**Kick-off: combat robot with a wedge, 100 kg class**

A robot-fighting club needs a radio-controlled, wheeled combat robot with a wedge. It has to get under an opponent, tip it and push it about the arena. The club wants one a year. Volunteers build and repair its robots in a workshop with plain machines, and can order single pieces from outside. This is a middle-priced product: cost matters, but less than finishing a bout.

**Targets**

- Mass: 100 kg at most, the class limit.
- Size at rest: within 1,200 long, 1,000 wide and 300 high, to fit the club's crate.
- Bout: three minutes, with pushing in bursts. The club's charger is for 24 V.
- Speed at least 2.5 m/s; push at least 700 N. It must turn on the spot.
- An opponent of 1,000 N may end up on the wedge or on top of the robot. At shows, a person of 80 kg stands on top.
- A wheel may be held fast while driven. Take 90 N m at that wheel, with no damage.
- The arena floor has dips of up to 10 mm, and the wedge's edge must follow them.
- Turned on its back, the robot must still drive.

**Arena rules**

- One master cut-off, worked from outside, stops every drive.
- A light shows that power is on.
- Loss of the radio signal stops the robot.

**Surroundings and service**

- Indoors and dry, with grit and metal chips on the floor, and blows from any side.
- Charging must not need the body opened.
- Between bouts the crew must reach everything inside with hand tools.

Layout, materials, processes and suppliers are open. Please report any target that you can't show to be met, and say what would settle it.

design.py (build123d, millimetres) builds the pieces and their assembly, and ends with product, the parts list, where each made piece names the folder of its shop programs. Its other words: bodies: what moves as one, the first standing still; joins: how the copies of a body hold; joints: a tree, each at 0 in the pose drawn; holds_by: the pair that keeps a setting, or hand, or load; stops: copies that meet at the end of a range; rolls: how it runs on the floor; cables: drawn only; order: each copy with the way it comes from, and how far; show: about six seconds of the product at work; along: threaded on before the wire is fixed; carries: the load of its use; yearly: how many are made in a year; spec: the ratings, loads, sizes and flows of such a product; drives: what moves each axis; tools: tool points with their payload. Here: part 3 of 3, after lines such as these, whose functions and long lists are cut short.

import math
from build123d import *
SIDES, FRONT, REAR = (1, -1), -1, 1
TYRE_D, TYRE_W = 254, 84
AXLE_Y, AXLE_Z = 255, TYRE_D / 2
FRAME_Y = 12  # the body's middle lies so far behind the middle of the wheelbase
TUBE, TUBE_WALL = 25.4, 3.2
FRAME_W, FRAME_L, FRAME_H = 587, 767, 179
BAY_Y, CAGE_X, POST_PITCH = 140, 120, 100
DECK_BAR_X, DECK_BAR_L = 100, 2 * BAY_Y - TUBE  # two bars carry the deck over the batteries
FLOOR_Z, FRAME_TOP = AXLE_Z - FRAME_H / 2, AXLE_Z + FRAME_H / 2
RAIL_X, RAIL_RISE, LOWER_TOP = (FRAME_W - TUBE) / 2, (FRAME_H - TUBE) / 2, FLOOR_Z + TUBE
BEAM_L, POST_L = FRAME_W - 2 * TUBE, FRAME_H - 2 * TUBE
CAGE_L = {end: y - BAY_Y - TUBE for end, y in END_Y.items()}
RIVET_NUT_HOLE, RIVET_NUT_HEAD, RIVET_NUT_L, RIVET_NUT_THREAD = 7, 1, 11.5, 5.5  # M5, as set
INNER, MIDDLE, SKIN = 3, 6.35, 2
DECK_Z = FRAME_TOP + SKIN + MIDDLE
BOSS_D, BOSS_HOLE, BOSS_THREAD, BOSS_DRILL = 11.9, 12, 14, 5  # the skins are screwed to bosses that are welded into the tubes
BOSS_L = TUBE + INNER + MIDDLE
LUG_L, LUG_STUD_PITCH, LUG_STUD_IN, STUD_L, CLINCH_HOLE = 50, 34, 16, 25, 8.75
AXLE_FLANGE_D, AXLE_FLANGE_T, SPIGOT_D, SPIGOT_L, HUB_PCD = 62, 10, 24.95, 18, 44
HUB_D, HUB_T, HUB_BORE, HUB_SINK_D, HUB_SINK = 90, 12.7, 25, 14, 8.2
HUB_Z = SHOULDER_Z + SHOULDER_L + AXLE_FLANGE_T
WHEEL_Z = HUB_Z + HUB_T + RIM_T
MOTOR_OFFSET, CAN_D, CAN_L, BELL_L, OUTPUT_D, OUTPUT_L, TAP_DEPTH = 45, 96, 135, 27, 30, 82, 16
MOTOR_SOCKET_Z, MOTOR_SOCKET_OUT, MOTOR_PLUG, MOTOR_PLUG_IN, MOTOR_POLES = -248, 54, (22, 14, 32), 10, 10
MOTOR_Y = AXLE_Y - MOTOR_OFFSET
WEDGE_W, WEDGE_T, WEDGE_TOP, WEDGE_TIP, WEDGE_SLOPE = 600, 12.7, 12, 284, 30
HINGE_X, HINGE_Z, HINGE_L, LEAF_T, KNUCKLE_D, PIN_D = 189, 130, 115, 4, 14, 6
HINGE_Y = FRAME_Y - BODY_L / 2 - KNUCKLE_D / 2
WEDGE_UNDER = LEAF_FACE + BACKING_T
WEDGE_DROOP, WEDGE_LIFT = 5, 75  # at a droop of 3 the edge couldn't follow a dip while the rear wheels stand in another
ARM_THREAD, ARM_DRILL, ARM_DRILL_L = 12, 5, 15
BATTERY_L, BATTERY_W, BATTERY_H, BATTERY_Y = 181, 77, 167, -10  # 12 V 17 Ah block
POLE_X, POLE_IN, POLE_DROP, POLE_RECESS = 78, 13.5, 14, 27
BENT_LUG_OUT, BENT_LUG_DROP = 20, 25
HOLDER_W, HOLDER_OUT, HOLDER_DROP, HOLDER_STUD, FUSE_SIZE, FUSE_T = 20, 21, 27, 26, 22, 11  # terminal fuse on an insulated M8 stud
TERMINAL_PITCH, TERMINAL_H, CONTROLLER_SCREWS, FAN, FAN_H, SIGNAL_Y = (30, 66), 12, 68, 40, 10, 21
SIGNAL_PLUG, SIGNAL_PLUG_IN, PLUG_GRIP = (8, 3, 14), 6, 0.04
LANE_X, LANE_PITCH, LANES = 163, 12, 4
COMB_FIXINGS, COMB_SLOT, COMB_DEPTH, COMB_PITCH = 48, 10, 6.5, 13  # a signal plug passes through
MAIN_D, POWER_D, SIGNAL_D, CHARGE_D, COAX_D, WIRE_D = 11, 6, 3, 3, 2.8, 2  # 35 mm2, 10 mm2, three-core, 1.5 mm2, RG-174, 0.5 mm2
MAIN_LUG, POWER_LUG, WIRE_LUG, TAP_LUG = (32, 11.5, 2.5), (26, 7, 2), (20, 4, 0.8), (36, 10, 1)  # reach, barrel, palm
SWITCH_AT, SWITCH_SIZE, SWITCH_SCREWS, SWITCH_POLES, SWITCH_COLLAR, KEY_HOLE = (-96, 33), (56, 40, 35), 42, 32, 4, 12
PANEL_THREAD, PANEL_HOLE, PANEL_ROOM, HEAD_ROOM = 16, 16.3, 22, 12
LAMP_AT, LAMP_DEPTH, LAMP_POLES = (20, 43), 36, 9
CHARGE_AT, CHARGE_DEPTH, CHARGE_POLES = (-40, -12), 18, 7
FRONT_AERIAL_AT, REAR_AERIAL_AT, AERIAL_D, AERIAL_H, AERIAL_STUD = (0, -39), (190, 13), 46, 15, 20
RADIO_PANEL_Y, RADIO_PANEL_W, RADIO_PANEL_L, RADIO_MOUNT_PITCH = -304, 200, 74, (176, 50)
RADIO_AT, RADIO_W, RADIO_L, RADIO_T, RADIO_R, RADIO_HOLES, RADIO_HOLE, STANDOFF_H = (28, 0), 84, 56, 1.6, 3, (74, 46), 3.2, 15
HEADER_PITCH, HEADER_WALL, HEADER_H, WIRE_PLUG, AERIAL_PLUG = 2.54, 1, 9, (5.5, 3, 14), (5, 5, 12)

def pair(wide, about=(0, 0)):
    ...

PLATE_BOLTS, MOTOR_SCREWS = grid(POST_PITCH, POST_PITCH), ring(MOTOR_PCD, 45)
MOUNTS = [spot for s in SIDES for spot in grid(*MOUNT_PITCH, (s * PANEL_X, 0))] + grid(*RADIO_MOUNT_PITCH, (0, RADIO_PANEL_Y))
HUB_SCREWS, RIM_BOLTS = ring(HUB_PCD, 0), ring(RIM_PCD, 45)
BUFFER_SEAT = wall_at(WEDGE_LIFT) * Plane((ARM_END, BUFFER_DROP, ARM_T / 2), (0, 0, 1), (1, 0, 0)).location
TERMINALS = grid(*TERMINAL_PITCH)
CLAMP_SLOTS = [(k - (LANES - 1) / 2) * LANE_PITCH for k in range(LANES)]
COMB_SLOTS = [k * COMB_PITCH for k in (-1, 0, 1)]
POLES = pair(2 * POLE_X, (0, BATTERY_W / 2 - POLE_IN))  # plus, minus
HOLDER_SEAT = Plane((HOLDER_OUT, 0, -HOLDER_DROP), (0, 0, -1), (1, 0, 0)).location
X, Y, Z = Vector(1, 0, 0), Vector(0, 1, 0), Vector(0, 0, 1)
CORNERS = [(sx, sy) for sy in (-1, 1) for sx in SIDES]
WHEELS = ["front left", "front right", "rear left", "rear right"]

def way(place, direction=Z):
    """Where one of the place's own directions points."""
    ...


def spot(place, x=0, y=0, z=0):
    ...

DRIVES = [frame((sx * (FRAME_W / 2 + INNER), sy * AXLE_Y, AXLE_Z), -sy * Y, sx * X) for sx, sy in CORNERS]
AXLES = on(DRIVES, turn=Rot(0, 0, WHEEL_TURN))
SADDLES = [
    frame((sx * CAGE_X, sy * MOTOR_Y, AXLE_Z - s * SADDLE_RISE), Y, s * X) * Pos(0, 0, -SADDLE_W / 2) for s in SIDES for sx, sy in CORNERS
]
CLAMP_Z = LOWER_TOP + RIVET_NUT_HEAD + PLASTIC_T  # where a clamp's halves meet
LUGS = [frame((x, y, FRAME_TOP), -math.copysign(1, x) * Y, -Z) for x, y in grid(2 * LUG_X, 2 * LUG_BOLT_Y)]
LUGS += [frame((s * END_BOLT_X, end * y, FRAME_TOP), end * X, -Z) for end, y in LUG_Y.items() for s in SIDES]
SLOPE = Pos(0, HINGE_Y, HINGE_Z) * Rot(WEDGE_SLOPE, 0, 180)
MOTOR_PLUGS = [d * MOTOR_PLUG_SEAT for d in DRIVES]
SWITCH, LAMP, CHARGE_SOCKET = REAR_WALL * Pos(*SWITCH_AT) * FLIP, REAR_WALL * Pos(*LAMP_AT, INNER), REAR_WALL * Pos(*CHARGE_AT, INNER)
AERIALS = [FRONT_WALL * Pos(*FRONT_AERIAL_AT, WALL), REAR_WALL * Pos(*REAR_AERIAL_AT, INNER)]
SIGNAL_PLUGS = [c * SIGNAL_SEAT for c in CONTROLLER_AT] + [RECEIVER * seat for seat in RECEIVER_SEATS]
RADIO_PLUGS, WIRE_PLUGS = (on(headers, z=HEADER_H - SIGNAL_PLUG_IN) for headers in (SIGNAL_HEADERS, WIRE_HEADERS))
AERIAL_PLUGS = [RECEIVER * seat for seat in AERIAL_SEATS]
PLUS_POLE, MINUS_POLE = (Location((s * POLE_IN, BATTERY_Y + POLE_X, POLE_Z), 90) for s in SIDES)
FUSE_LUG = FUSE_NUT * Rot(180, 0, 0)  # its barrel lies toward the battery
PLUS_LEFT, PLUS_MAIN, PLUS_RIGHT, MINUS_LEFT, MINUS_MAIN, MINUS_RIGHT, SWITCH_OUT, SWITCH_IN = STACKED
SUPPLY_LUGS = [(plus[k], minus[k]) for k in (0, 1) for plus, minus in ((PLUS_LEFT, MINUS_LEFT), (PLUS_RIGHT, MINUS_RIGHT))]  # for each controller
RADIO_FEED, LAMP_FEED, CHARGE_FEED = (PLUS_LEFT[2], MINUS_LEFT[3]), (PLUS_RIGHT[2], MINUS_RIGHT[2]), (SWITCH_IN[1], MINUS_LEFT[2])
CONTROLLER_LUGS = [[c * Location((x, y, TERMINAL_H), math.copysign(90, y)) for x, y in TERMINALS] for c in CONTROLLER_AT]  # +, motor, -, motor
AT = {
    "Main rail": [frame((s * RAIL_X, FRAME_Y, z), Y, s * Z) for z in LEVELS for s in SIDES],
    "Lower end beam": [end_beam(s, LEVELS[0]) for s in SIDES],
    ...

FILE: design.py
# ---------------------------------------------------------------- the harness

BEND = 3.4  # radius, in diameters
LOW_RUN = LOWER_TOP + POWER_D / 2  # under the motors
HIGH_RUN = FRAME_TOP - TUBE - COMB_DEPTH / 2  # over the motors and through the combs
LEAD_OUT, CROSS_Y, CROSS_RISE, LAYER = 22, 113, 20, 6


def cable(d, finish, *corners):
    """Straight runs, with a bend of BEND diameters at each corner."""
    points = [Vector(c) for c in corners]
    runs = [(b - a).normalized() for a, b in zip(points, points[1:])]
    through = [(points[0], runs[0])]
    for corner, before, after in zip(points[1:], runs, runs[1:]):
        half = math.radians(before.get_angle(after)) / 2
        if half < 0.01:
            continue
        back, middle = BEND * d * math.tan(half), (after - before).normalized() * BEND * d * (1 / math.cos(half) - 1)
        through += [(corner - before * back, before), (corner + middle, (before + after).normalized()), (corner + after * back, after)]
    through.append((points[-1], runs[-1]))
    return {"d": d, "finish": finish, "through": [["chassis", [round(v, 2) for v in p], [round(v, 3) for v in t]] for p, t in through]}


def behind(lug, kind, further=0):
    """Where the wire leaves a lug, or a point further along it."""
    return spot(lug, kind[0] + further, 0, kind[1] / 2)


def main_cables():
    """Both battery leads hang down the pack's end, and pass through their clamp and between the rear motors."""
    fuse, minus = behind(FUSE_LUG, MAIN_LUG), spot(MINUS_POLE, BENT_LUG_OUT, 0, -BENT_LUG_DROP)
    switch_out, switch_in, plus_bar, minus_bar = (behind(lugs[0], MAIN_LUG) for lugs in (SWITCH_OUT, SWITCH_IN, PLUS_MAIN, MINUS_MAIN))
    plus_run, minus_run = ([end, (end.X, end.Y, CLAMP_Z), (end.X, BAY_Y + 3 * MAIN_D, CLAMP_Z)] for end in (fuse, minus))
    knee = behind(PLUS_MAIN[0], MAIN_LUG, (switch_out.Y - plus_bar.Y) / way(PLUS_MAIN[0], X).Y)
    return [
        cable(MAIN_D, RED, *plus_run, (0, AXLE_Y, switch_in.Z), (0, switch_in.Y, switch_in.Z), switch_in),
        cable(MAIN_D, RED, switch_out, (switch_out.X, knee.Y, knee.Z), knee, plus_bar),
        cable(MAIN_D, BLACK, *minus_run, behind(MINUS_MAIN[0], MAIN_LUG, MAIN_D), minus_bar),
    ]


def supply_cable(k, pole):
    """From a stud along the terminal board, under a rear motor and through a clamp to controller k."""
    (sx, sy), lug = CORNERS[k], SUPPLY_LUGS[k][pole]
    lane = sx * (LANE_X + CLAMP_SLOTS[(sy > 0) + 2 * (1 - pole)])
    start, turn = behind(lug, POWER_LUG), behind(lug, POWER_LUG, 2 * POWER_D)
    end, last = (behind(CONTROLLER_LUGS[k][2 * pole], POWER_LUG, further) for further in (0, 3 * POWER_D))
    before, past = ((lane, BAY_Y + s * LEAD_OUT, CLAMP_Z) for s in SIDES)
    arch = [((3 * lane + end.X) / 4, (2 * past[1] + last.Y) / 3, end.Z + CROSS_RISE)] * pole  # minus crosses over plus
    return cable(POWER_D, (RED, BLACK)[pole], start, turn, (lane, turn.Y, turn.Z), (lane, MOTOR_Y + LEAD_OUT, LOW_RUN), before, past, *arch, last, end)


def motor_cable(k, pole):
    """Red goes to the same pole of every motor, so that both wheels of a side turn the same way."""
    _, sy = CORNERS[k]
    start = spot(MOTOR_PLUGS[k], (0.5 - pole) * MOTOR_POLES, 0, MOTOR_PLUG[2])
    end = behind(CONTROLLER_LUGS[k][2 * pole + 1], POWER_LUG)
    down_y = -CROSS_Y if sy < 0 else end.Y - LEAD_OUT
    over = [(end.X, CROSS_Y, start.Z)] * (sy > 0)
    return cable(POWER_D, (RED, BLACK)[pole], start, (start.X, sy * CROSS_Y, start.Z), *over, (end.X, down_y, start.Z), (end.X, down_y, end.Z), end)


def signal_cable(k):
    """From the radio board over a front motor and through a comb to controller k."""
    (sx, sy), header = CORNERS[k], (3, 0, 2, 1)[k]
    start, end = (spot(plug, z=SIGNAL_PLUG[2]) for plug in (RADIO_PLUGS[header], SIGNAL_PLUGS[k]))
    lane, level = sx * (LANE_X + COMB_SLOTS[sy > 0]), HIGH_RUN - LAYER * (1 + (sy < 0))
    comb = [(lane, s * LEAD_OUT - BAY_Y, HIGH_RUN) for s in (-1, 1)]
    return cable(SIGNAL_D, GREY, start, (start.X, start.Y, level), (lane, start.Y, level), *comb, (end.X, end.Y, HIGH_RUN - 2 * LEAD_OUT), end)


def feed_ends(feed, d):
    """For a feed's plus and minus: where the wire leaves its lug, and its first corner."""
    return [[behind(lug, kind, further) for further in (0, 4 * d)] for lug, kind in zip(feed, (TAP_LUG, WIRE_LUG))]


def radio_cables():
    out = []
    for pole, (start, rise) in enumerate(feed_ends(RADIO_FEED, WIRE_D)):  # through the left combs
        inlet = spot(WIRE_PLUGS[0], (pole - 0.5) * HEADER_PITCH, 0, WIRE_PLUG[2])
        lane = LANE_X + COMB_SLOTS[-1] + (0.5 - pole) * HEADER_PITCH
        run = [(rise.X, rise.Y), (lane, rise.Y), (lane, RADIO_PANEL_Y + (1 + pole) * LAYER)]
        out.append(cable(WIRE_D, (RED, BLACK)[pole], start, rise, *[(*p, HIGH_RUN) for p in run], (inlet.X, inlet.Y, HIGH_RUN - (2 - pole) * LAYER), inlet))
    for plugs in zip(SIGNAL_PLUGS[-2:], RADIO_PLUGS[-2:]):
        start, end = (spot(plug, z=SIGNAL_PLUG[2]) for plug in plugs)
        out.append(cable(SIGNAL_D, GREY, start, (start.X, start.Y, end.Z + LEAD_OUT), end + Z * LEAD_OUT, end))
    (front, rear), (front_plug, rear_plug) = (spot(a, z=-AERIAL_STUD) for a in AERIALS), (spot(p, z=AERIAL_PLUG[2]) for p in AERIAL_PLUGS)
    turn, lane = front + Y * 2 * LAYER, -LANE_X - COMB_SLOTS[-1]
    out.append(cable(COAX_D, BLACK, front, turn, (turn.X, turn.Y, AXLE_Z), (front_plug.X, front_plug.Y, AXLE_Z), front_plug))
    run = [(rear_plug.X, rear_plug.Y), (lane, rear_plug.Y), (lane, AXLE_Y)]  # through the right combs
    return out + [cable(COAX_D, BLACK, rear_plug, *[(*p, HIGH_RUN) for p in run], rear - Y * 2 * LEAD_OUT, rear)]


def wall_cables():
    """To the lamp and the charging socket."""
    out = []
    for pole, (start, rise) in enumerate(feed_ends(LAMP_FEED, WIRE_D)):
        end = spot(LAMP, 0, (pole - 0.5) * LAMP_POLES, -LAMP_DEPTH)
        out.append(cable(WIRE_D, (RED, BLACK)[pole], start, rise, (end.X, rise.Y, end.Z), end))
    for pole, (start, turn) in enumerate(feed_ends(CHARGE_FEED, CHARGE_D)):
        end = spot(CHARGE_SOCKET, (pole - 0.5) * CHARGE_POLES, 0, -CHARGE_DEPTH)
        over = [(turn.X, turn.Y, end.Z)] * pole
        out.append(cable(CHARGE_D, (RED, BLACK)[pole], start, turn, *over, end - Y * LEAD_OUT, end))
    return out


RED, BLACK, GREY = "red rubber", "black rubber", "grey plastic"


# ---------------------------------------------------------------- joins and order of assembly


def named(piece, first=0, count=None):
    numbers = range(len(AT[piece]))[first:][:count]
    return [f"{piece}-{k + 1}" for k in numbers]


def place_of(copy):
    piece, number = copy.rsplit("-", 1)
    return AT[piece][int(number) - 1]


def nearest(point, *pieces):
    return min((c for piece in pieces for c in named(piece)), key=lambda c: (place_of(c).position - point).length)


def of_wheel(k, *pieces):
    """The copies that belong to one of the four wheels."""
    return [c for piece in pieces for c in named(piece, k * len(AT[piece]) // 4, len(AT[piece]) // 4)]


def put(names, travel, direction=Z):
    """Each copy comes along one of its own axes; those that come the same way make one step."""
    ways = {}
    for copy in named(names) if isinstance(names, str) else names:
        ways.setdefault(tuple(round(v, 4) + 0 for v in way(place_of(copy), direction)), []).append(copy)
    return [{"put": some, "from": list(v), "travel": travel} for v, some in ways.items()]


def move(names, direction, travel):
    return [{"put": names, "from": list(direction), "travel": travel}]


def lower(names, out=TUBE + 5, aside=Vector(), direction=Z):
    """Down through the open top, then aside, and at last along the copies' own axis."""
    return [
        {"put": step["put"], "path": [list(v) for v in (Vector(step["from"]) * out, aside, Z * FRAME_H) if v.length]}
        for step in put(names, out, direction)
    ]


def from_both_sides(piece, travel):
    return [step for copy, s in zip(named(piece), SIDES) for step in move([copy], s * X, travel)]


def group(name, steps, direction, travel):
    return [{"group": name, "steps": steps}, *move([f"@{name}"], direction, travel)]


def first(*names):
    return [{"put": list(names)}]


BEAMS = ("Lower end beam", "Front bay beam", "Rear bay beam", "Upper beam", "Upper bay beam")
BARS = ("Front cage bar", "Rear cage bar", "Upper front bar", "Upper rear bar")
LOWER_BEAMS, UPPER_BEAMS = [c for p in BEAMS[:3] for c in named(p)], [c for p in BEAMS[3:] for c in named(p)]
LOWER_BARS, UPPER_BARS = [c for p in BARS[:2] for c in named(p)], [c for p in BARS[2:] for c in named(p)]
POSTS = named("Corner post") + named("Motor post")


def butt_welds(tubes, length, *pieces):
    return [[c, nearest(spot(place_of(c), s * length / 2), *pieces), "weld"] for c in tubes for s in SIDES]


def welded_into(bosses, *pieces):
    """Welded on the tube's inner face; under a deck lug the bead is dressed flush."""
    return [[c, nearest(place_of(c).position, *pieces), "weld"] for c in bosses]


def each(a, b, join):
    return [[p, q, join] for p, q in zip(a, b)]


joins = [  # TIG welds throughout, stitched along the sheets, but for the deck's studs, which are welded by capacitor discharge
    # The riveted brackets hold the rings square while they are welded, on the sides that no bracket covers
    *butt_welds(LOWER_BEAMS + UPPER_BEAMS, BEAM_L, "Main rail"),
    # Posts and bars are cramped between spacer blocks; the motor posts are drilled afterwards, with the motor plate as the jig
    *butt_welds(POSTS, POST_L, "Main rail"),
    *butt_welds(named("Deck bar"), DECK_BAR_L, "Upper bay beam"),
    *butt_welds(named("Front cage bar"), CAGE_L[FRONT], *BEAMS),
    *butt_welds(named("Rear cage bar"), CAGE_L[REAR], *BEAMS),
    *welded_into(named("Armour boss", 0, 12) + named("Deck sleeve", 0, 4), "Main rail"),
    *welded_into(named("Armour boss", 12, 4) + named("Deck sleeve", 4), *BEAMS),
    *welded_into(named("Armour boss", 16), "Corner post"),
    *[["Floor-1", c, "weld"] for c in named("Main rail", 0, 2) + LOWER_BEAMS + LOWER_BARS],
    *[[f"Inner side-{k + 1}", c, "weld"] for k in (0, 1) for c in named("Main rail")[k::2] + named("Corner post")[k::2]],
    *[["Inner front-1", c, "weld"] for c in ["Lower end beam-2", "Upper beam-1", *named("Corner post", 0, 2)]],
    *[["Inner rear-1", c, "weld"] for c in ["Lower end beam-1", "Upper beam-2", *named("Corner post", 2)]],
    *[[c, "Deck-1", "weld"] for c in named("Deck stud")],
    *each(named("Stop arm"), named("Backing plate"), "weld"),
    *each(named("Clinch nut"), named("Deck lug"), "press"),
    # The inner rings turn with the load and are pressed on; the outer ones slide in, and are shut in by lip, spacer and circlip
    *[[c, f"Axle-{k + 1}", "press"] for k in range(4) for c in of_wheel(k, "Bearing inner ring")],
    *each(named("Motor plug"), named("Gearmotor"), "press"),
    *each(named("Signal plug"), named("Speed controller") + 2 * ["Receiver-1"] + named("Signal header"), "press"),
    *each(named("Wire plug"), named("Wire header"), "press"),
    *[[c, "Receiver-1", "press"] for c in named("Aerial plug")],
    # Rubber boots and caps are stretched over the heads and nuts that they cover
    *each(named("Pole boot"), named("Pole screw"), "press"),
    *each(named("Terminal cap"), named("Terminal stud") + named("Terminal lock nut", 0, 6) + named("Switch terminal bolt") + named("Terminal lock nut", 6), "press"),
    *[[c, "Radio board-1", "solder"] for c in named("Signal header") + named("Wire header")],
    *[[c, f"Buffer plate-{k // 2 + 1}", "glue"] for k, c in enumerate(named("Buffer"))],
    *each(named("Saddle pad"), named("Saddle"), "glue"),
    ["Battery pad-1", "Floor-1", "glue"],
    ["Receiver tape-1", "Radio panel-1", "glue"],
    ["Receiver-1", "Receiver tape-1", "glue"],  # each half of the pad is stuck on, and the halves peel apart
    ["Receiver tie-1", "Receiver-1", "tie"],
]

frame_steps = [
    *first(*named("Main rail", 0, 2)),
    *move(LOWER_BEAMS, Z, 40),
    *move(named("Bracket", 0, 8), Z, 40),
    *put(named("Rivet", 0, 32), 15),
    *move(LOWER_BARS, Z, 40),
    *move(POSTS, Z, 40),
    *group("upper ring", [
        *first(*named("Main rail", 2)),
        *move(UPPER_BEAMS, Z, 40),
        *move(named("Bracket", 8, 8), Z, 40),
        *put(named("Rivet", 32, 32), 15),
        *put("Deck bar", 40),
    ], Z, 40),
    *put(named("Armour boss") + named("Deck sleeve"), 40),
    *put("Floor", 20, -Z),
    *from_both_sides("Inner side", 20), *put(["Inner front-1", "Inner rear-1"], 20),
    *put(named("Rivet nut", 0, 16) + named("Rivet nut", 32, -8), 20),  # the last eight hold the upper saddles
]


def lug_steps(lugs, travel=30):
    """From the lowest of each stack up."""
    return [step for c in sorted(lugs, key=lambda c: place_of(c).position.dot(way(place_of(c)))) for step in put([c], travel)]

wall_steps = [
    *put("Crush sleeve", 30), *put("Motor plate", 30), *put("Plate bolt", 60), *put("Plate washer", 20), *put("Plate nut", 20),
    *group("terminals", [
        *first("Terminal board-1"), *put("Terminal washer", 5), *put("Terminal stud", 50), *put("Terminal nut", 40),
        *put(named("Terminal cap", 0, 6), 20), *put("Bus bar", 30),
    ], Z, FRAME_H),
    *put("Board screw", 30), *lower("Cable comb", 10, -Y * 2 * TUBE), *lower("Comb screw", 30, -Y * 2 * TUBE),
    *lug_steps(named("Main lug", 0, 2) + named("Supply lug") + named("Tap fuse") + named("Wire lug")),
    *put(named("Terminal lock nut", 0, 6), 20), *put(named("Terminal cap", 6, 6), 20),
    *lower(["Master switch-1", "Switch rotor-1"]), *put("Switch screw", 20),
    *lug_steps(named("Main lug", 2, 2) + named("Charge fuse")), *put("Switch terminal bolt", 20), *put(named("Terminal cap", 12, 2), 20),
    *put("Lamp", 40), *lower("Lamp nut", 40), *put("Charge socket", 30), *lower("Socket nut"),
    *from_both_sides("Middle side", 30), *put(["Front plate-1", "Middle rear-1"], 30),
    *from_both_sides("Side skin", 30), *put(["Front skin-1", "Rear skin-1"], 30),
    *put("Armour bolt", 20), *put("Post bolt", 20), *put("Aerial", 30), *lower("Aerial nut", 40),
]


def stop_steps(k):
    """The arm is swung in through its slot about the pin; then its buffers are screwed on from inside."""
    side, n = ("right", "left")[k], k + 1
    return [
        {"group": f"{side} stop", "steps": [*first(f"Backing plate-{n}"), *move([f"Stop arm-{n}"], -way(SLOPE), 20)]},
        {**move([f"@{side} stop"], -Y, 60)[0], "turn": {"at": [0, HINGE_Y, HINGE_Z], "axis": [-1, 0, 0], "angle": 110}},
        {"group": f"{side} buffer", "steps": [*first(f"Buffer plate-{n}"), *put(named("Buffer", 2 * k, 2), 10, -Z)]},
        {**lower([f"Buffer plate-{n}"], 15, Y * TUBE)[0], "put": [f"@{side} buffer"]},
        *put([f"Buffer screw-{n}"], 20),
    ]


wedge_steps = [
    *[step for k in (1, 2) for step in move([f"Fixed leaf-{k}", f"Strap leaf-{k}"], -Y, 30)],
    *put("Hinge screw", 30), *lower("Hinge nut"),
    *stop_steps(0), *stop_steps(1),
    *move(["Wedge-1"], way(SLOPE, Y + Z), 30), *put("Wedge washer", 10), *put("Wedge bolt", 40), *put("Wedge nut", 15),
]


def saddle_steps(n, direction, travel):
    return group(f"saddle {n}", [*first(f"Saddle-{n}"), *move([f"Saddle pad-{n}"], way(SADDLES[n - 1], Y), 20)], direction, travel)


def drive_steps(k):
    inward, n = -CORNERS[k][0] * X, k + 1
    bearings = [[f"Bearing {race} ring-{2 * k + b}" for race in ("outer", "inner")] for b in (1, 2)]
    return [
        {"put": of_wheel(k, "Gearmotor", "Gearmotor output"), "path": [list(inward * 48), list(Z * FRAME_H)]},
        *group(f"{WHEELS[k]} axle", [
            *first(f"Bearing housing-{n}"),
            *move(bearings[0], inward, 80),
            *move([f"Axle-{n}"], -inward, 130),
            *move(of_wheel(k, "Outer spacer", "Inner spacer"), inward, 100),
            *move(bearings[1], inward, 80),
            *move(of_wheel(k, "Bore circlip", "Shaft circlip"), inward, 65),
            *put([f"Key-{n}"], 15),
        ], -inward, 80),
        *put(of_wheel(k, "Motor screw"), 40),
        *group(f"{WHEELS[k]} cage", [
            *first(UPPER_BARS[k]),
            *put(named("Rivet nut", 16 + 4 * k, 4) + named("Rivet nut", 2 * k - 8, 2), 20),
            *move(of_wheel(k, "Cage bracket"), inward, 20),
            *put(named("Cage screw", 16 + 4 * k, 4), 20),
            *saddle_steps(4 + n, -Z, 20),
            *put(named("Saddle screw", 8 + 2 * k, 2), 30),
        ], Z, 60),
        *put(named("Cage screw", 4 * k, 4), 20),
    ]


def mounted(k, name, steps):
    """Panel k is built on the bench, and let down on its four rubber mounts."""
    mounts = named("Mount rubber", 4 * k, 4), named("Mount plate", 4 * k, 4), named("Mount plate", len(MOUNTS) + 4 * k, 4)
    return [
        *[step for mount in zip(*mounts) for step in move(list(mount), Z, 20)],
        *put(named("Mount screw", 4 * k, 4), 12),
        *group(name, steps, Z, FRAME_H),
        *put(named("Mount screw", len(MOUNTS) + 4 * k, 4), 12),
    ]


def panel_steps(k):
    controllers = [k, k + 2]
    return mounted(k, f"{('left', 'right')[k]} panel", [
        *first(f"Controller panel-{k + 1}"),
        *put([f"Speed controller-{c + 1}" for c in controllers], 20),
        *put([s for c in controllers for s in of_wheel(c, "Controller screw")], 25),
        *put([s for c in controllers for s in of_wheel(c, "Controller nut")], 15),
    ])


radio_steps = mounted(2, "radio panel", [
    *first("Radio panel-1"), *put("Standoff", 20), *put(named("Standoff screw", 0, 4), 15),
    *group("radio", [*first("Radio board-1"), *put(named("Signal header") + named("Wire header"), 10)], Z, 20),
    *put(named("Standoff screw", 4), 15), *put("Receiver tape", 10), *put("Receiver", 20), {"put": ["Receiver tie-1"], "in_place": "tied"},
])

electric_steps = [
    *lower(named("Cable clamp", 0, 2) + named("Lead clamp", 0, 1), 10, -Y * 2 * TUBE, -Z),
    *lower(named("Cable clamp", 2) + named("Lead clamp", 1), 10, -Y * 2 * TUBE), *put("Clamp screw", FRAME_H),
    *lower("Motor plug", 40),
    *put("Battery tray", FRAME_H), *put("Strap bolt", 50), *put(named("Strap washer", 0, 4), 30), *put("Tray nut", 30), *put("Battery pad", FRAME_H),
    *put(["Battery-1"], FRAME_H), *put(["Battery-2"], FRAME_H), *put("Battery strap", FRAME_H), *put(named("Strap washer", 4), 20), *put("Strap nut", 20),
    *panel_steps(0), *panel_steps(1),
    *put("Controller lug", 10), *put("Terminal screw", 15), *put(named("Signal plug") + named("Wire plug") + named("Aerial plug"), 10),
    *group("main fuse", [
        *first("Fuse holder-1"), *put("Fuse", 30), *put(named("Main lug", 4), 30, -Z), *put(named("Terminal lock nut", 6), 20), *put(named("Terminal cap", 14), 20),
    ], Z, 90),
    *move(["Battery link-1", "Battery lug-1"], Z, 90), *put("Pole screw", 30), *put("Pole boot", 30),
]

order = [
    *group("frame", frame_steps, Z, 20),
    *wall_steps,
    *wedge_steps,
    *radio_steps,
    *[step for n in range(1, 5) for step in saddle_steps(n, Z, FRAME_H)], *put(named("Saddle screw", 0, 8), 30),
    *[step for k in range(4) for step in drive_steps(k)],
    *electric_steps,
    *put("Hub", 30), *put("Hub screw", 25),
    *[step for k in range(4) for step in move(of_wheel(k, "Tyre", "Tyre foam", "Inner rim", "Outer rim"), way(AXLES[k]), 70)],
    *put("Rim washer", 40), *put("Rim bolt", 45),
    *group("deck", [
        *first("Deck-1"), *put("Deck stud", 20), *put("Deck liner", 30, -Z), *put("Deck backing", 30, -Z),
        *[step for k in range(len(LUGS)) for step in group(f"lug {k + 1}", first(f"Deck lug-{k + 1}") + put([f"Clinch nut-{k + 1}"], 10), -Z, 20)],
        *put("Deck washer", 20), *put("Deck nut", 20),
    ], Z, 50),
    *put("Deck bolt washer", 10), *put("Deck bolt", 55),
]


# ---------------------------------------------------------------- the product

ALUMINIUM, BENT, STEEL = "aluminium 6061-T6", "aluminium 5052-H32", "mild steel S235"
GEARMOTOR = "brushed DC gear motor 24 V 500 W, spur gears 20:1, 240 rpm free, 30 N m at 40 A, 90 N m at 110 A stall, hollow output 19.05"
WHEEL = "foam-filled wheel 4.10/3.50-4, 254 x 84, knobby, on a split steel rim, 135 kg"
HINGE = "heavy T-hinge 115 x 130 x 4, zinc-plated steel, pin 6"
MOUNT = "rubber buffer mount 20 x 20 M6, two tapped holes"
CONTROLLER = "reversing speed controller 6 to 30 V, 120 A, 200 A peak, with programmable current limit, short-circuit trip, fan, brake and failsafe"
MASTER_SWITCH = "master switch 48 V 300 A, 600 A for 30 s, worked by a 5 mm hex key"
POWER_LAMP = "signal lamp 16 mm, LED, 24 V, red, screw terminals"
CHARGE_INLET = "keyed two-pole charging socket 16 mm, 50 V 10 A, sunk contacts"
AERIAL = "through-hole puck aerial 2.4 GHz, 46 x 15, stud M16, with RG-174 lead"
PITCH = {3: 0.5, 4: 0.7, 5: 0.8, 6: 1, 8: 1.25, 16: 1}


def threads(d, points, start, end, male=False):
    return [{"male": male, "d": d, "pitch": PITCH[d], "from": [x, y, start], "to": [x, y, end]} for x, y in points]


def made(material=ALUMINIUM, finish="aluminium", **more):
    return {"material": material, "finish": finish, **more}


def unit(name, material, finish, grams, **more):
    return {"bought": name, "material": material, "finish": finish, "grams": grams, **more}


def standard(name, finish="zinc steel"):
    return {"bought": name, "finish": finish}


def patched(name, finish="zinc steel"):
    """For a screw without a lock nut; liquid locker would craze the polycarbonate."""
    return standard(f"{name} with nylon patch", finish)


def lug(size, grams):
    return unit(f"crimp cable lug {size}, with heat-shrink sleeve", "copper, tinned", "tin", grams)


def tap_fuse_of(amps):
    return unit(f"blade fuse {amps} A 32 V in a stud-mounted holder, M8 eye", "PA6", "black plastic", 9)


def panel_nut_of(name):
    return unit(name, "PA6", "black plastic", 1, threads=threads(PANEL_THREAD, ORIGIN, 0, 4))


ORIGIN = [(0, 0)]
pieces = {
    **{name: made() for name in ("Main rail", *BEAMS, "Deck bar", "Corner post", "Motor post", *BARS)},
    **{name: made() for name in ("Floor", "Inner side", "Inner front", "Inner rear", "Front plate", "Deck backing")},
    **{name: made() for name in ("Crush sleeve", "Deck sleeve", "Outer spacer", "Controller panel", "Radio panel")},
    **{name: made(BENT) for name in ("Bracket", "Cage bracket", "Deck lug")},
    **{name: made(finish="black paint") for name in ("Side skin", "Front skin", "Rear skin", "Motor plate", "Bearing housing")},
    **{name: made("PC", "dark grey plastic") for name in ("Middle side", "Middle rear", "Deck liner")},
    **{name: made("HDPE", "white plastic") for name in ("Cable comb", "Cable clamp", "Lead clamp", "Battery tray")},
    "Saddle": made("PVC", "grey plastic"),  # rigid; the pad's adhesive holds on it
    **{name: made(STEEL, "black paint") for name in ("Backing plate", "Buffer plate")},
    **{name: made("rubber", "black rubber") for name in ("Buffer", "Battery pad")},  # 70 Shore A
    **{name: made("copper", "orange paint") for name in ("Battery link", "Bus bar")},  # insulated by their coat, but for the contact faces
    "Stop arm": made(STEEL, "black paint", threads=[
        {"male": False, "d": 6, "pitch": PITCH[6], "from": list(spot(BUFFER_SEAT)), "to": list(spot(BUFFER_SEAT, z=-ARM_THREAD))},
    ]),
    "Deck": made(),
    "Armour boss": made(threads=threads(6, ORIGIN, BOSS_L, BOSS_L - BOSS_THREAD)),
    "Inner spacer": made("steel C45", "blackened steel"),
    "Axle": made("alloy steel 42CrMo4", "blackened steel", threads=threads(8, HUB_SCREWS, HUB_Z, HUB_Z - AXLE_FLANGE_T)),
    "Hub": made(threads=threads(8, RIM_BOLTS, HUB_T, 0)),
    "Wedge": made("PC", "#24357f paint"),
    "Battery strap": made(STEEL, "zinc steel"),
    "Terminal board": made("phenolic laminate", "brown plastic"),
    "Radio board": made("FR4", "green"),
    "Gearmotor": unit(GEARMOTOR, "steel", "dark grey paint", 5300, threads=threads(8, MOTOR_SCREWS, 0, -TAP_DEPTH)),
    "Gearmotor output": unit(GEARMOTOR, "steel", "steel", 600),
    "Bearing outer ring": standard("BEARING 6205", "steel"),
    "Bearing inner ring": standard("BEARING 6205", "steel"),
    "Bore circlip": unit("bore circlip DIN 472 52 x 2, groove 55 x 2.15", "spring steel", "blackened steel", 8.8, flexible=True),
    "Shaft circlip": unit("shaft circlip DIN 471 25 x 1.2, groove 23.9 x 1.3", "spring steel", "blackened steel", 1.8, flexible=True),
    "Key": unit("parallel key 4.76 x 4.76 x 38 (3/16 inch), round ends", "steel C45", "steel", 6.6),
    "Tyre": unit(WHEEL, "rubber", "black rubber", 1000),
    "Tyre foam": unit(WHEEL, "polyurethane foam", "dark grey foam", 1000),
    "Inner rim": unit(WHEEL, "mild steel S235", "white paint", 330),
    "Outer rim": unit(WHEEL, "mild steel S235", "white paint", 330),
    "Fixed leaf": unit(HINGE, "zinc steel", "zinc steel", 210),
    "Strap leaf": unit(HINGE, "zinc steel", "zinc steel", 235),
    "Saddle pad": unit("self-adhesive EPDM sponge strip 20 x 6, firm, 58 long", "foam", "dark grey foam", 1.2),
    "Mount plate": unit(MOUNT, "zinc steel", "zinc steel", 5.8, threads=threads(6, ORIGIN, 0, 6)),
    "Mount rubber": unit(MOUNT, "rubber", "black rubber", 5.6, flexible=True),
    "Battery": unit("sealed high-rate lead-acid battery 12 V 17 Ah, 181 x 77 x 167, M6 terminals", "ABS", "dark grey plastic", 5900,
                    threads=threads(6, POLES, BATTERY_H - POLE_DROP, BATTERY_H - POLE_DROP - 12)),
    "Speed controller": unit(CONTROLLER, "PA6-GF30", "black plastic", 130, threads=threads(5, TERMINALS, TERMINAL_H, TERMINAL_H - 9)),
    "Master switch": unit(MASTER_SWITCH, "PA6-GF30", "red plastic", 140,
                          threads=threads(5, pair(SWITCH_SCREWS), 0, 12)
                          + threads(8, pair(SWITCH_POLES), SWITCH_SIZE[2] + SWITCH_COLLAR, SWITCH_SIZE[2] + SWITCH_COLLAR - 13)),
    "Switch rotor": unit(MASTER_SWITCH, "steel", "steel", 12),
    "Fuse": unit("battery terminal fuse 300 A 58 V, slow, for an M8 stud", "PA6-GF30", "grey plastic", 18),
    "Fuse holder": unit("terminal fuse holder 300 A, angled, insulated, for an M6 pole, stud M8", "copper, tinned", "red plastic", 50, threads=[
        {"male": True, "d": 8, "pitch": PITCH[8], "from": list(spot(HOLDER_SEAT, z=FUSE_T)), "to": list(spot(HOLDER_SEAT, z=HOLDER_STUD))},
    ]),
    "Tap fuse": tap_fuse_of(2),
    "Charge fuse": tap_fuse_of(7.5),
    "Pole boot": unit("insulating boot for an M6 battery terminal", "rubber", "black rubber", 4),
    "Terminal cap": unit("insulating cap for an M8 terminal", "rubber", "black rubber", 4),
    "Lamp": unit(POWER_LAMP, "PC", "red plastic", 8.5, threads=threads(PANEL_THREAD, ORIGIN, 0, -24, True)),
    "Lamp nut": panel_nut_of(POWER_LAMP),
    "Charge socket": unit(CHARGE_INLET, "PA6-GF30", "black plastic", 9, threads=threads(PANEL_THREAD, ORIGIN, 0, -CHARGE_DEPTH, True)),
    "Socket nut": panel_nut_of(CHARGE_INLET),
    "Aerial": unit(AERIAL, "PC", "black plastic", 35, threads=threads(PANEL_THREAD, ORIGIN, 0, -AERIAL_STUD, True)),
    "Aerial nut": panel_nut_of(AERIAL),
    "Aerial plug": unit("snap-on coaxial plug for RG-174", "brass", "brass", 2),
    "Receiver": unit("radio control receiver 2.4 GHz, 5 V 0.03 A, with two diversity inputs and failsafe", "ABS", "black plastic", 20),
    "Receiver tie": unit("cable tie 4.8 x 200", "PA6", "black plastic", 1, flexible=True),
    "Receiver tape": unit("self-adhesive hook-and-loop pad 40 x 26", "PA6", "black plastic", 1),
    "Motor plug": unit("keyed latching two-pole power plug 75 A, 120 A peak, for 10 mm2", "PC", "red plastic", 25),
    "Signal plug": unit("keyed latching three-pin servo plug", "PBT", "black plastic", 0.5),
    "Wire plug": unit("keyed latching two-pin plug 2.54, 3 A", "PBT", "black plastic", 0.4),
    "Signal header": unit("shrouded three-pin header 2.54, 3 A", "PBT", "black plastic", 0.5),
    "Wire header": unit("shrouded two-pin header 2.54, 3 A", "PBT", "black plastic", 0.4),
    "Battery lug": lug("35 mm2, M6, angled", 18),
    "Main lug": lug("35 mm2, M8", 14),
    "Supply lug": lug("10 mm2, M8", 4),
    "Controller lug": lug("10 mm2, M5", 4),
    "Wire lug": lug("0.5 to 1.5 mm2, M8", 1),
    "Rivet": unit("blind rivet 4.8 x 12, dome, aluminium, grip 6 to 8", "aluminium AlMg3.5", "aluminium", 1.4, set=True),
    **{name: patched("ISO7380 M5x25") for name in ("Saddle screw", "Board screw", "Comb screw")},
    "Deck stud": unit("weld stud M6 x 25, ISO 13918 PT, aluminium", BENT, "aluminium", 1.9, threads=threads(6, ORIGIN, 2, STUD_L, True)),
    "Rivet nut": unit("blind rivet nut M5, flat head, sheet 3-5.5, steel", "zinc steel", "zinc steel", 2.21, set=True,
                      threads=threads(5, ORIGIN, RIVET_NUT_THREAD - RIVET_NUT_L, -RIVET_NUT_L)),
    "Standoff": unit("hexagon standoff M3 x 15, female-female, 5.5 across flats, brass", "brass", "brass", 2.64,
                     threads=threads(3, ORIGIN, 0, STANDOFF_H / 2) + threads(3, ORIGIN, STANDOFF_H, STANDOFF_H / 2)),
    "Clinch nut": standard("CLINCH M6"),
    **{name: standard("ISO7040 M6") for name in ("Deck nut", "Hinge nut", "Wedge nut", "Strap nut")},
    **{name: standard("ISO7089 M6") for name in ("Deck washer", "Wedge washer", "Strap washer")},
    "Deck bolt washer": standard("ISO7089 M6", "blackened steel"),
    "Tray nut": standard("ISO4032 M6"),
    "Armour bolt": patched("ISO7380 M6x12", "blackened steel"),
    "Deck bolt": patched("ISO7380 M6x50", "blackened steel"),
    "Post bolt": patched("ISO4017 M6x12"),
    "Cage screw": patched("ISO7380 M5x16"),
    "Clamp screw": patched("ISO7380 M5x35"),
    "Plate bolt": standard("ISO4762 M8x55", "blackened steel"),
    "Plate washer": standard("ISO7089 M8"),
    "Plate nut": standard("ISO7040 M8"),
    "Motor screw": patched("ISO4762 M8x35"),
    "Hub screw": patched("ISO4762 M8x16", "blackened steel"),
    "Rim bolt": patched("ISO4017 M8x20"),
    "Rim washer": unit("wedge-locking washer pair M8, 8.7 x 16.6 x 2.5", "zinc steel", "zinc steel", 2.8),
    "Hinge screw": standard("ISO7380 M6x25"),
    "Wedge bolt": standard("ISO7380 M6x35"),
    "Buffer screw": patched("ISO4762 M6x16"),
    "Strap bolt": standard("ISO7380 M6x45"),
    "Pole screw": patched("ISO4017 M6x12"),
    "Mount screw": patched("ISO7380 M6x8"),
    "Controller screw": standard("ISO7380 M4x20"),
    "Controller nut": standard("ISO10511 M4"),
    "Terminal screw": patched("ISO7380 M5x10"),
    "Switch screw": patched("ISO7380 M5x12"),
    "Standoff screw": patched("ISO7380 M3x8"),
    "Terminal stud": standard("ISO4017 M8x40", "brass"),
    "Switch terminal bolt": patched("ISO4017 M8x12", "brass"),
    "Terminal washer": standard("ISO7089 M8", "brass"),
    "Terminal nut": standard("ISO4032 M8", "brass"),
    "Terminal lock nut": standard("ISO7040 M8", "brass"),
}
for name, piece in pieces.items():
    if "bought" not in piece:
        piece["folder"] = name.lower().replace(" ", "_")

TURNING = (
    "Gearmotor output", "Key", "Axle", "Bearing inner ring", "Inner spacer", "Shaft circlip",
    "Hub", "Hub screw", "Inner rim", "Outer rim", "Tyre", "Tyre foam", "Rim washer", "Rim bolt",
)
SWINGING = ("Wedge", "Strap leaf", "Backing plate", "Wedge washer", "Wedge bolt", "Wedge nut", "Stop arm", "Buffer plate", "Buffer", "Buffer screw")
WHEEL_RPM, WHEEL_TORQUE, STALL_TORQUE, RIDER_KG, OPPONENT_N = 240, 30, 90, 80, 1000

product = {
    "name": "Four-wheel combat robot with a hinged wedge",
    "yearly": 1,
    "pieces": pieces,
    "bodies": {
        "chassis": named("Main rail"),
        **{f"{wheel} wheel": of_wheel(k, *TURNING) for k, wheel in enumerate(WHEELS)},
        "wedge": [c for piece in SWINGING for c in named(piece)],
        "switch rotor": ["Switch rotor-1"],
    },
    "joins": joins,
    "joints": [
        *[{"name": wheel, "type": "hinge", "on": "chassis", "moves": f"{wheel} wheel", "at": list(spot(DRIVES[k], z=WHEEL_Z)), "axis": [1, 0, 0]}
          for k, wheel in enumerate(WHEELS)],
        # The floor is the wedge's lower stop; over a dip, or with its tip caught, it droops up to 5 degrees more, onto the stop arms' heels
        {"name": "wedge", "type": "hinge", "on": "chassis", "moves": "wedge", "at": [0, HINGE_Y, HINGE_Z], "axis": [-1, 0, 0],
         "range": [0, WEDGE_LIFT], "holds_by": "load"},
        {"name": "master switch", "type": "hinge", "on": "chassis", "moves": "switch rotor", "at": list(SWITCH.position), "axis": list(way(SWITCH)),
         "range": [0, 90], "holds_by": ["Switch rotor-1", "Master switch-1"]},
    ],
    "stops": [{"joint": "wedge", "at": WEDGE_LIFT, "between": ["Buffer-1", "Inner front-1"]}],
    # The armour has no vents: the motors store the heat of a three-minute bout, and pass it through their plates to the frame
    "drives": [  # the controllers brake the motors electrically; speed is the free speed, and rated torque comes at two thirds of it
        {"joint": wheel, "by": of_wheel(k, "Gearmotor", "Gearmotor output"), "rated": WHEEL_TORQUE, "peak": STALL_TORQUE, "speed": 6 * WHEEL_RPM, "brake": False}
        for k, wheel in enumerate(WHEELS)
    ],
    "rolls": {"along": [0, -1, 0], "wheels": [[wheel, f"Tyre-{k + 1}"] for k, wheel in enumerate(WHEELS)]},
    "tools": [{"on": "Deck-1", "at": [0, FRAME_Y, DECK_Z + SKIN], "payload_kg": RIDER_KG}],
    "carries": [{"on": ["Deck-1"], "newtons": OPPONENT_N}],  # an opponent of its own class
    # 24 V rail: two 12 V 17 Ah batteries in series by the link; a bout draws about 90 A on average. The tyres slip at 130 A, or at
    #   270 A with an opponent aboard. Pack and leads have about 24 milliohms, so the rail sags to 19 V there, and four stalled motors
    #   draw 330 A, with 65 N m at each wheel; the peak torque is that of one wheel held alone. Plus runs through the 300 A fuse on the
    #   pole, and by 35 mm2 through the master switch, which is the stop and cuts every drive, to the plus bar; minus runs to the minus
    #   bar. The fuse is for shorts: no load that the controllers allow opens it. The frame carries no current.
    # Each gearmotor (33 A at slip, 110 A stalled): its own 120 A controller, fed from the bars by 10 mm2; two 10 mm2 leads and a keyed plug.
    #   The controller's limit guards motor, plug and leads: 110 A for 2 s, 70 A for 10 s more, and then the motor's rated 40 A.
    #   All four are wired alike, and the transmitter reverses the right channel. Each controller feeds its own fan, and brakes its
    #   motor at neutral. There are no encoders.
    # 5 V rail, 0.5 A: the radio board's converter, fed by 0.5 mm2 from a 2 A fuse on the plus bar. It feeds the receiver by its two
    #   channel leads, and the buffer that sends each channel to the two controllers of its side by three-core leads. The receiver
    #   takes the better of two aerials outside the metal: one behind the plastic wedge, and one sunk in the rear wall.
    # Power lamp, 24 V 20 mA: by 0.5 mm2 from a 2 A fuse of its own on the plus bar.
    # Charging socket, 4 A: by 1.5 mm2 from a 7.5 A fuse on the switch's battery side, so the pack is charged with the robot off, but with the deck on only once the body is vented.
    "cables": [
        *main_cables(),
        *[run(k, pole) for run in (supply_cable, motor_cable) for k in range(4) for pole in (0, 1)],
        *[signal_cable(k) for k in range(4)],
        *radio_cables(),
        *wall_cables(),
    ],
    "order": order,
    "show": [
        {"move": {"master switch": 90}, "seconds": 0.4},
        {"move": {"roll": 700}, "seconds": 1.3},
        {"move": {"roll": 900, "wedge": 55}, "seconds": 0.8},
        {"move": {"roll": 700, "wedge": 0}, "seconds": 0.8},
        {"move": {"roll": -200}, "seconds": 1.5},
        {"move": {"roll": 0}, "seconds": 0.8},
    ],
    "spec": {
        "grams": 95000,
        "size": [882, 1050, TYRE_D],
        "volts": 24,
        "run_hours": 0.05,
        "loads": [  # an opponent riding up the wedge, and a wheel that is held while its motor stalls
            {"on": "Wedge-1", "newtons": OPPONENT_N, "way": [0, 0, -1], "at": list(spot(SLOPE, 0, WEDGE_TIP / 2, WEDGE_UNDER + WEDGE_T))},
            {"joint": WHEELS[0], "newton_metres": STALL_TORQUE},
        ],
    },
}
